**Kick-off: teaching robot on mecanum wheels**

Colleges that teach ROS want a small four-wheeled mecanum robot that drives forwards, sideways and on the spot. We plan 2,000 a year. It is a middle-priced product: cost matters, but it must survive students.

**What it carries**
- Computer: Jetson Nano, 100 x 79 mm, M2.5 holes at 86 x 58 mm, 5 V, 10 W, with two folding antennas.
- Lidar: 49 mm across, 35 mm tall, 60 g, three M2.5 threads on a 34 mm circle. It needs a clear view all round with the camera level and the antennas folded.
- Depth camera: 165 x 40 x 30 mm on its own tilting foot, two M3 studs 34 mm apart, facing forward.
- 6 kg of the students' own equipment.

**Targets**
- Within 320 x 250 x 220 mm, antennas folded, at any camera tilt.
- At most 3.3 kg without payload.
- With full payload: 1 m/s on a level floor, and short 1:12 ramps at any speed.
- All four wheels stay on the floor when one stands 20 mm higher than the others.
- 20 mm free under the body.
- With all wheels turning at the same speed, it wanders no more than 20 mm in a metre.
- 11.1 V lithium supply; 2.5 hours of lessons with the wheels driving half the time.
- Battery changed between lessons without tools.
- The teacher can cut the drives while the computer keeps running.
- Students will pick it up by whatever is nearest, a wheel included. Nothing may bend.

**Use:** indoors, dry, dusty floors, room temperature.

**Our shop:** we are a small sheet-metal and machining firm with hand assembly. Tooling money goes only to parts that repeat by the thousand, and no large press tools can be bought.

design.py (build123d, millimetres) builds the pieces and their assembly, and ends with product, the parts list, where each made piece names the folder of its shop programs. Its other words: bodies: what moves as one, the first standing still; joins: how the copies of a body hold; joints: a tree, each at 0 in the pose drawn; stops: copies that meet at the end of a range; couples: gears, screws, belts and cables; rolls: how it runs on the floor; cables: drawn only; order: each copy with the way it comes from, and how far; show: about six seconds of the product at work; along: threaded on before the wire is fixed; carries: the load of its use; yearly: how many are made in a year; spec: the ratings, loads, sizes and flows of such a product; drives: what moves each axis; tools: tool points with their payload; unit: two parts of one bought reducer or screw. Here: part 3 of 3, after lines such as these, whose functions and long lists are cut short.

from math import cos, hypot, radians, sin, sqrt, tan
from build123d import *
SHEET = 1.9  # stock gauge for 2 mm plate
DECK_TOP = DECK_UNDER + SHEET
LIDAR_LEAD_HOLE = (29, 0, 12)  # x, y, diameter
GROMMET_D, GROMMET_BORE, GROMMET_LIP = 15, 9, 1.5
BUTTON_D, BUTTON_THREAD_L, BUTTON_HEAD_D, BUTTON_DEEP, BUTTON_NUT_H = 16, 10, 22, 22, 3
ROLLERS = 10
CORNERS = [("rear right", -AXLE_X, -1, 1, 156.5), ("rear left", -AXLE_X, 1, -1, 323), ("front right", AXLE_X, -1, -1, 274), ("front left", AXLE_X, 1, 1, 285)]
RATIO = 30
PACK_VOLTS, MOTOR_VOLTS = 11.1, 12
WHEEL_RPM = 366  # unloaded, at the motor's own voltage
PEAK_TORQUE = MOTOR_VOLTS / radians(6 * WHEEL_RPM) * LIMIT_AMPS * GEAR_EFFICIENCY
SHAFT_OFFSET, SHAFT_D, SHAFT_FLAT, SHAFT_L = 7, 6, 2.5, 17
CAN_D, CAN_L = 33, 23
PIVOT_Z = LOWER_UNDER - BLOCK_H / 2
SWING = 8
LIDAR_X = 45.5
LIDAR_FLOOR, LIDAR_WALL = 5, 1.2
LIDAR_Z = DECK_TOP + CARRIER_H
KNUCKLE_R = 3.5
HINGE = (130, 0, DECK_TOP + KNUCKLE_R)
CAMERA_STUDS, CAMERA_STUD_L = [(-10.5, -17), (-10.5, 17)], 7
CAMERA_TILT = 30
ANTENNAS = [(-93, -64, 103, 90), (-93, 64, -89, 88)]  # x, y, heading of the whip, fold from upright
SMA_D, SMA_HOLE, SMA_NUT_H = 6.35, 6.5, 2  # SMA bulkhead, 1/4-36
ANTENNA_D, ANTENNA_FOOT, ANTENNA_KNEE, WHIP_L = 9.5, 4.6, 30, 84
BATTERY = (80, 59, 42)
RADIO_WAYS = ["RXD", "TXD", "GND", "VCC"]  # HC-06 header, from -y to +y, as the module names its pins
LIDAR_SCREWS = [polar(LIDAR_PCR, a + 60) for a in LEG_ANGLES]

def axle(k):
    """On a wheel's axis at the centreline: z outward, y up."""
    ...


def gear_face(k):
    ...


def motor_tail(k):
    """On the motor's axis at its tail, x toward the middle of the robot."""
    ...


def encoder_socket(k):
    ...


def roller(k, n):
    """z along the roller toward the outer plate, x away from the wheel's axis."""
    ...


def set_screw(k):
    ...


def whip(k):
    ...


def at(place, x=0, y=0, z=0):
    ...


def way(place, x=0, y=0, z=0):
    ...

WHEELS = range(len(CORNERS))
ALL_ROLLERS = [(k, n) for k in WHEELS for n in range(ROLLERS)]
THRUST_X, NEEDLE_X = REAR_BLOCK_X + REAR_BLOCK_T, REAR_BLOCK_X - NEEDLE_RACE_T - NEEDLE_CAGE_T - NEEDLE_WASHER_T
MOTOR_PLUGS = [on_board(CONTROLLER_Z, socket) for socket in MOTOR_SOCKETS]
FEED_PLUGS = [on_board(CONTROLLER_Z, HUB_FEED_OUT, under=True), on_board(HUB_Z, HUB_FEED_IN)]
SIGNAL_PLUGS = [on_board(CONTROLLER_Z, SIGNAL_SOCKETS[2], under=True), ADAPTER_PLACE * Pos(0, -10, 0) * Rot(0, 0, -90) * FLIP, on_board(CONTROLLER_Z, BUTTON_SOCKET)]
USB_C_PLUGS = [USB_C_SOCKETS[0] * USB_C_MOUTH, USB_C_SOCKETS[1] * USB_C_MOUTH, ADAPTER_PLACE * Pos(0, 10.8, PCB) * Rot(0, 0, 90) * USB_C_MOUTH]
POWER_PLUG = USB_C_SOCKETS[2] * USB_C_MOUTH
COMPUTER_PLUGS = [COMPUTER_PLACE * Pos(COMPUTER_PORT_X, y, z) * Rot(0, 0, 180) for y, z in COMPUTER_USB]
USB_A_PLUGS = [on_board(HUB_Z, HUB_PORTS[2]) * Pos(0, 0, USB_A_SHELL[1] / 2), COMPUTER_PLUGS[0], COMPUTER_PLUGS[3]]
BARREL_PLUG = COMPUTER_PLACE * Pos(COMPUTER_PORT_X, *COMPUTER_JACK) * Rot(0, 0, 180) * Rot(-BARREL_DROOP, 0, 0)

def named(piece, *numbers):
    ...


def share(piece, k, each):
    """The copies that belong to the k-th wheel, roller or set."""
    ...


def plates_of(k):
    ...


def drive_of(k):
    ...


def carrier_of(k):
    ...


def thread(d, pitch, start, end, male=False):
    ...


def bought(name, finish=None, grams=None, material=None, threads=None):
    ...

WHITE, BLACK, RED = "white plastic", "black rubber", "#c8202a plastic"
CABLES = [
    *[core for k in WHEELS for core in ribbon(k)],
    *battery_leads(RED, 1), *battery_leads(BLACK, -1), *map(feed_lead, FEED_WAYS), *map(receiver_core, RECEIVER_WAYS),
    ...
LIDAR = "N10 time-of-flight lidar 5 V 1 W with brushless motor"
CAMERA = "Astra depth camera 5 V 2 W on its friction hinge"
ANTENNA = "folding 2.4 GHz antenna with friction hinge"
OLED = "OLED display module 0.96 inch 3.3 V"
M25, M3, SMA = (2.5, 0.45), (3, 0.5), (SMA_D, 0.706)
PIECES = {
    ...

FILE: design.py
    "Stop button": bought(f"latching stop button with {BUTTON_HEAD_D} mm red head, one opening contact and M{BUTTON_D}x1 thread", RED, 12, "PA6",
                          [thread(BUTTON_D, 1, (0, 0, 0), (0, 0, -BUTTON_THREAD_L), True)]),
    "Stop nut": bought(f"panel nut M{BUTTON_D}x1", "nickel", 2.8, "brass", [thread(BUTTON_D, 1, (0, 0, 0), (0, 0, BUTTON_NUT_H))]),
    "Display": bought(OLED, "#2b3236 plastic", 4, "FR4"),
    "Display post": bought(OLED, "brass", 0.6, "brass"),
    "Radio module": bought(f"Bluetooth serial module 5 V, HC-06 type, pins {' '.join(RADIO_WAYS)}", "#7d8a86 plastic", 3, "FR4"),
    "Gamepad receiver": bought("gamepad receiver 5 V in its USB extension socket", "black plastic", 9, "PVC"),
    "Lidar base": bought(LIDAR, "black plastic", 28, "ABS", [thread(*M25, (x, y, 0), (x, y, LIDAR_FLOOR)) for x, y in LIDAR_SCREWS]),  # the threads are brass inserts
    "Lidar hood": bought(LIDAR, "#060607 plastic", 10, "PC"),
    "Lidar head": bought(LIDAR, "dark grey plastic", 22, "ABS"),
    "Lidar adapter": bought("serial to USB adapter 5 V for the lidar", "#c9c9c2 plastic", 4, "FR4"),
    "Camera foot": bought(CAMERA, "black plastic", 14, "ABS", [thread(*M3, (x, y, -KNUCKLE_R), (x, y, -KNUCKLE_R - CAMERA_STUD_L), True) for x, y in CAMERA_STUDS]),
    "Camera body": bought(CAMERA, "#202024 plastic", 75, "ABS"),
    "Camera window": bought(CAMERA, "#060607 plastic", 7, "acrylic"),
    "Camera optics": bought(CAMERA, "#3a4658 plastic", 130, "aluminium"),
    "Camera grille": bought(CAMERA, "aluminium", 0.4, "aluminium"),
    "Ferrite": bought("ferrite bead moulded on the camera lead", "black plastic", 12, "PVC"),
    "Grommet": bought(f"rubber grommet, bore {GROMMET_BORE}, for a {LIDAR_LEAD_HOLE[2]} mm hole in 2 mm plate", BLACK, 0.5, "rubber"),
    "Cable tie": bought("cable tie 2.5x150", "black plastic", 0.4, "PA6"),
    "Loom tie": bought("cable tie 2.5x100", "black plastic", 0.2, "PA6"),
    "Antenna jack": bought("SMA bulkhead jack on its coaxial lead", "gold", 2.5, "brass", [thread(*SMA, (0, 0, -SHEET), (0, 0, 11 - SHEET), True)]),
    "Antenna nut": bought("SMA nut 1/4-36", "gold", 0.4, "brass", [thread(*SMA, (0, 0, 0), (0, 0, SMA_NUT_H))]),
    "Antenna base": bought(ANTENNA, "black plastic", 4, "ABS", [thread(*SMA, (0, 0, ANTENNA_FOOT), (0, 0, ANTENNA_FOOT + 6))]),
    "Antenna whip": bought(ANTENNA, "black plastic", 5, "ABS"),
}

CAMERA_HEAD = ["Camera body-1", "Camera window-1", "Camera optics-1", *named("Camera grille", 1, 2)]
BODIES = {
    "chassis": ["Rear plate-1"],
    "pendulum": ["Front plate-1", "Front block-1", "Pivot bolt-1", "Pivot nut-1", "Thrust bearing washer-1", "Needle bearing washer-1",
                 *named("Block dowel", 3, 4), *named("Stop pin", 1, 2), *named("Block bolt", 3, 4), *named("Block nut", 3, 4),
                 *[f"{piece}-{k}" for k in (3, 4) for piece in ("Motor bracket", "Gearbox", "Motor can", "Encoder board", "Encoder cap", "Encoder plug")],
                 *share("Motor screw", 1, 12), *share("Bracket screw", 1, 8), *share("Bracket nut", 1, 8)],
    "camera": CAMERA_HEAD,
    "lidar head": ["Lidar head-1"],
    "right whip": ["Antenna whip-1"],
    "left whip": ["Antenna whip-2"],
}
JOINTS = [
    {"name": "pendulum", "type": "hinge", "on": "chassis", "moves": "pendulum", "at": [THRUST_X, 0, PIVOT_Z], "axis": [1, 0, 0], "range": [-SWING, SWING], "holds_by": "load", "lifted": True},
    # tilted far down, the camera's back rises into the lidar's forward view
    {"name": "camera tilt", "type": "hinge", "on": "chassis", "moves": "camera", "at": list(HINGE), "axis": [0, 1, 0], "range": [0, CAMERA_TILT], "holds_by": ["Camera foot-1", "Camera body-1"]},
    {"name": "lidar scan", "type": "hinge", "on": "chassis", "moves": "lidar head", "at": [LIDAR_X, 0, LIDAR_Z + 15], "axis": [0, 0, 1]},
    *[{"name": f"{side} antenna", "type": "hinge", "on": "chassis", "moves": f"{side} whip", "at": at(whip(k)), "axis": way(whip(k), y=-1),
       "range": [ANTENNAS[k][3] - 90, ANTENNAS[k][3]], "holds_by": [f"Antenna base-{k + 1}", f"Antenna whip-{k + 1}"]} for k, side in enumerate(("right", "left"))],
]
for k, (corner, *_) in enumerate(CORNERS):
    BODIES[f"{corner} wheel"] = [*[f"{piece}-{k + 1}" for piece in ("Output shaft", "Coupling", "Set screw", "Hub spacer")], *plates_of(k), *share("Hub screw", k, 3),
                                 *share("Roller sleeve", k, ROLLERS), *share("Roller axle", k, ROLLERS), *share("Roller nut", k, ROLLERS)]
    BODIES[f"{corner} rotor"] = [f"Motor rotor-{k + 1}"]
    JOINTS += [{"name": f"{corner} wheel", "type": "hinge", "on": carrier_of(k), "moves": f"{corner} wheel", "at": at(gear_face(k)), "axis": [0, 1, 0]},
               {"name": f"{corner} rotor", "type": "hinge", "on": carrier_of(k), "moves": f"{corner} rotor", "at": at(motor_tail(k), z=CAN_L / 2), "axis": [0, 1, 0]}]
    for n in range(ROLLERS):
        name = f"{corner} roller {n + 1}"
        BODIES[name] = [f"Roller-{k * ROLLERS + n + 1}", *share("Roller bush", k * ROLLERS + n, 2)]
        JOINTS.append({"name": name, "type": "hinge", "on": f"{corner} wheel", "moves": name, "at": at(roller(k, n)), "axis": way(roller(k, n), z=1)})

ON_CONTROLLER = [*named("Motor socket", 1, 2, 3, 4), *named("USB-C socket", 1, 3), "Power terminal-1", "Expansion header-1", "Mode trimmer-1", "Main switch-1", "Signal socket-4", "Radio module-1"]
UNDER_CONTROLLER = [*named("Signal socket", 1, 2, 3), "Feed socket-1"]
ON_HUB = [*named("USB-A socket", 1, 2, 3, 4), "USB-C socket-2", "Feed socket-2"]
# plug, its socket, its place
PLUGGED = [
    *[(f"Encoder plug-{k + 1}", f"Encoder board-{k + 1}", encoder_socket(k)) for k in WHEELS],
    *[(f"Motor plug-{k + 1}", f"Motor socket-{k + 1}", MOTOR_PLUGS[k]) for k in WHEELS],
    *zip(named("Signal plug", 1, 2, 3), ("Signal socket-3", "Lidar adapter-1", "Signal socket-4"), SIGNAL_PLUGS),
    *zip(named("Feed plug", 1, 2), named("Feed socket", 1, 2), FEED_PLUGS),
    *zip(named("USB-C plug", 1, 2, 3), ("USB-C socket-1", "USB-C socket-2", "Lidar adapter-1"), USB_C_PLUGS),
    *zip(named("USB-A plug", 1, 2, 3), ("USB-A socket-3", "Computer ports-1", "Computer ports-1"), USB_A_PLUGS),
    ("Camera plug-1", "Computer ports-1", COMPUTER_PLUGS[1]), ("Power plug-1", "USB-C socket-3", POWER_PLUG), ("Barrel plug-1", "Computer ports-1", BARREL_PLUG),
]

JOINS = [
    *[[bush, f"Roller-{n + 1}", "press"] for n in range(len(ALL_ROLLERS)) for bush in share("Roller bush", n, 2)],
    *[[part, "Rear block-1", "press"] for part in ("Pivot bush-1", *named("Block dowel", 1, 2))],
    *[[pin, "Front block-1", "press"] for pin in named("Stop pin", 1, 2) + named("Block dowel", 3, 4)],
    ["Grommet-1", "Upper deck-1", "snap"], ["Battery pad-1", "Rear plate-1", "glue"],
    ["Battery case-1", "Battery pad-1", "glue"],  # only the tape's backs are stuck on: hooks and loops part, and the pack lifts off
    # the pack comes closed from its maker, with cells and protection board in holders
    ["Battery cells-1", "Battery case-1", "glue"], ["Battery protection board-1", "Battery cells-1", "glue"], ["Battery lid-1", "Battery case-1", "glue"],
    # display and radio plug into soldered headers, which are drawn as one with them
    *[[part, "Controller board-1", "solder"] for part in (*ON_CONTROLLER, *UNDER_CONTROLLER, "Display-1")],
    *[[part, "Hub board-1", "solder"] for part in ON_HUB], ["Computer ports-1", "Computer board-1", "solder"],
    *[[plug, socket, "press"] for plug, socket, _ in PLUGGED],  # plugs hold by their sprung contacts and latches, and pull out by hand
]

UP, DOWN, FORE, AFT = (0, 0, 1), (0, 0, -1), (1, 0, 0), (-1, 0, 0)


def put(copies, start=None, travel=15):
    step = {"put": [copies] if isinstance(copies, str) else list(copies)}
    return {**step, "from": list(start), "travel": travel} if start else step


def wheel_steps(k):
    outward, (outer, inner) = way(axle(k), z=1), plates_of(k)
    steps = [put(f"Coupling-{k + 1}"), put(inner, outward), put(f"Hub spacer-{k + 1}", outward), put(outer, outward), put(share("Hub screw", k, 3), outward, 40)]
    for n in range(ROLLERS):
        number, place = k * ROLLERS + n + 1, roller(k, n)
        first, second = share("Roller bush", number - 1, 2)
        steps += [{"group": f"roller {number}", "steps": [put(f"Roller-{number}"), put(first, way(place, z=1), 18), put(second, way(place, z=-1), 18),
                                                         put(f"Roller sleeve-{number}", way(place, z=1), 35)]},
                  put(f"@roller {number}", way(place, x=1), 18), put(f"Roller axle-{number}", way(place, z=-1), 42), put(f"Roller nut-{number}", way(place, z=1), 6)]
    return [{"group": f"wheel {k + 1}", "steps": steps}, put(f"@wheel {k + 1}", outward, 25), put(f"Set screw-{k + 1}", way(set_screw(k), z=1), 8)]


def drive_steps(k):
    """A gearmotor goes in and out from below, with its bracket and its neighbour in place."""
    return [put(f"Motor bracket-{k + 1}", DOWN, 45), put(share("Bracket screw", k, 4), UP), put(share("Bracket nut", k, 4), DOWN),
            {"put": drive_of(k), "path": [list(way(axle(k), z=-SHAFT_L - 0.5)), [0, 0, -45]]}, put(share("Motor screw", k, 6), way(axle(k), z=1), 8)]


ORDER = [
    put("Rear plate-1"), put(share("Short spacer", 0, 4), UP), put(share("Board screw", 0, 4), DOWN),
    {"group": "pivot housing", "steps": [put("Rear block-1"), put("Pivot bush-1", FORE, 20), put(named("Block dowel", 1, 2), UP, 8)]},
    put("@pivot housing", DOWN), put(named("Block bolt", 1, 2), UP, 45), put(named("Block nut", 1, 2), DOWN),
    {"group": "front axle", "steps": [
        put("Front block-1"), put(named("Stop pin", 1, 2), FORE, 25), put(named("Block dowel", 3, 4), UP, 8), put("Front plate-1", UP),
        put(named("Block bolt", 3, 4), UP, 45), put(named("Block nut", 3, 4), DOWN), put("Pivot bolt-1", FORE, 60), put(["Thrust bearing race-1", "Thrust bearing washer-1"], AFT, 48)]},
    put("@front axle", FORE, 45), put(["Needle bearing race-1", "Needle bearing washer-1"], AFT, 22), put("Pivot nut-1", AFT, 20),
    *[step for k in WHEELS for step in drive_steps(k)],
    put(share("Deck post", 0, 4), UP), put(share("Post screw", 0, 4), DOWN), {"put": ["Loom tie-3"], "in_place": "tied"},
    put(["Computer board-1", "Computer ports-1", "Computer heat sink-1"], UP, 60), put(share("Heat sink screw", 0, 4), UP, 22), put(share("Board screw", 1, 4), UP),
    put("Battery pad-1", UP), put("Gamepad receiver-1", UP, 50),
    {"group": "deck", "steps": [
        put("Upper deck-1"), put("Grommet-1", UP, 8), put(named("Short spacer", 9, 10), DOWN), put(named("Board screw", 17, 18), UP),
        {"group": "lidar", "steps": [put("Lidar carrier-1"), put(["Lidar base-1", "Lidar hood-1", "Lidar head-1"], UP), put(named("Lidar screw", 1, 2, 3), DOWN, 8)]},
        put("@lidar", UP), put(named("Carrier screw", 1, 2, 3), DOWN), put(named("Carrier nut", 1, 2, 3), UP, 8),
        put("Lidar adapter-1", DOWN), put(named("Board screw", 19, 20), DOWN),
        put(["Camera foot-1", *CAMERA_HEAD], UP), put(named("Camera nut", 1, 2), DOWN), put("Ferrite-1", UP), {"put": ["Cable tie-1"], "in_place": "tied"},
        put(share("Short spacer", 1, 4), UP), put(share("Board screw", 2, 4), DOWN),
        {"group": "hub", "steps": [put("Hub board-1"), put(ON_HUB, UP)]}, put("@hub", UP), put(share("Tall spacer", 0, 4), UP),
        {"group": "controller", "steps": [put("Controller board-1"), put(UNDER_CONTROLLER, DOWN), *[put(part, UP) for part in ON_CONTROLLER], put(["Display-1", "Display post-1"], UP)]},
        put("@controller", UP), put(share("Board screw", 3, 4), UP),
        put("Stop button-1", UP, 25), put("Stop nut-1", DOWN, 25),
        put(named("Antenna jack", 1, 2), DOWN), put(named("Antenna nut", 1, 2), UP)]},
    put("@deck", UP, 30), put(share("Post screw", 1, 4), UP),
    *[put(plug, way(place, x=1), 11) for plug, _, place in PLUGGED],
    {"put": named("Loom tie", 1, 2), "in_place": "tied"},
    *[put([f"Antenna base-{k}", f"Antenna whip-{k}"], UP) for k in (1, 2)],
    *[step for k in WHEELS for step in wheel_steps(k)],
    # the battery goes in and out at the right side, with nothing taken off; its T-plug is joined outside and then tucked in over it
    {"put": ["Battery case-1", "Battery lid-1", "Battery cells-1", "Battery protection board-1"], "path": [[0, 0, 3], [0, -BATTERY[1] - 10, 0]]},
    put("Battery plug-1", (0, -1, 0), 30),
    put("Charge socket-1", (0, -1, 0)),  # it comes with the pack, on its lead
]

product = {
    "name": "Mecanum wheel ROS robot",
    "yearly": 2000,
    "pieces": PIECES,
    "bodies": BODIES,
    "joins": JOINS,
    "joints": JOINTS,
    "stops": [{"joint": "pendulum", "at": side * SWING, "between": [pin, "Rear block-1"]} for side, pin in ((1, "Stop pin-1"), (-1, "Stop pin-2"))]
    + [{"joint": "camera tilt", "at": 0, "between": ["Camera body-1", "Camera foot-1"]}, {"joint": "camera tilt", "at": CAMERA_TILT, "between": ["Camera body-1", "Upper deck-1"]}],
    "couples": [{"follows": f"{corner} rotor", "drive": f"{corner} wheel", "ratio": RATIO, "between": [f"Motor rotor-{k + 1}", f"Output shaft-{k + 1}"], "unit": True}
                for k, (corner, *_) in enumerate(CORNERS)],
    "drives": [{"joint": f"{corner} wheel", "by": [f"Motor can-{k + 1}", f"Motor rotor-{k + 1}"], "rated": 0.1, "peak": round(PEAK_TORQUE, 2),
                "speed": round(6 * WHEEL_RPM * PACK_VOLTS / MOTOR_VOLTS)} for k, (corner, *_) in enumerate(CORNERS)]
    + [{"joint": "lidar scan", "by": ["Lidar base-1", "Lidar head-1"], "rated": 0.002, "peak": 0.005, "speed": 12 * 360}],  # torques estimated
    # with wheels running against each other it also moves sideways and turns on the spot
    "rolls": {"along": [1, 0, 0], "wheels": [[f"{corner} wheel", *share("Roller", k, ROLLERS)] for k, (corner, *_) in enumerate(CORNERS)]},
    "tools": [{"on": "Upper deck-1", "at": [0, 0, DECK_TOP], "payload_kg": 6}],
    "carries": [{"on": ["Upper deck-1"], "newtons": 59}],
    "cables": CABLES,
    "order": ORDER,
    "show": [
        {"move": {"roll": 240, "lidar scan": 720}, "seconds": 2},
        {"move": {"camera tilt": 20, "pendulum": 6, "lidar scan": 1080}, "seconds": 0.8},
        {"move": {"pendulum": -6, "lidar scan": 1440}, "seconds": 0.8},
        {"move": {"camera tilt": 0, "pendulum": 0, "lidar scan": 1800}, "seconds": 0.6},
        {"move": {"roll": 0, "lidar scan": 2520}, "seconds": 2},
    ],
    "spec": {"size": [270, 222, 187], "grams": 2900, "volts": PACK_VOLTS, "run_hours": 2.5},
}
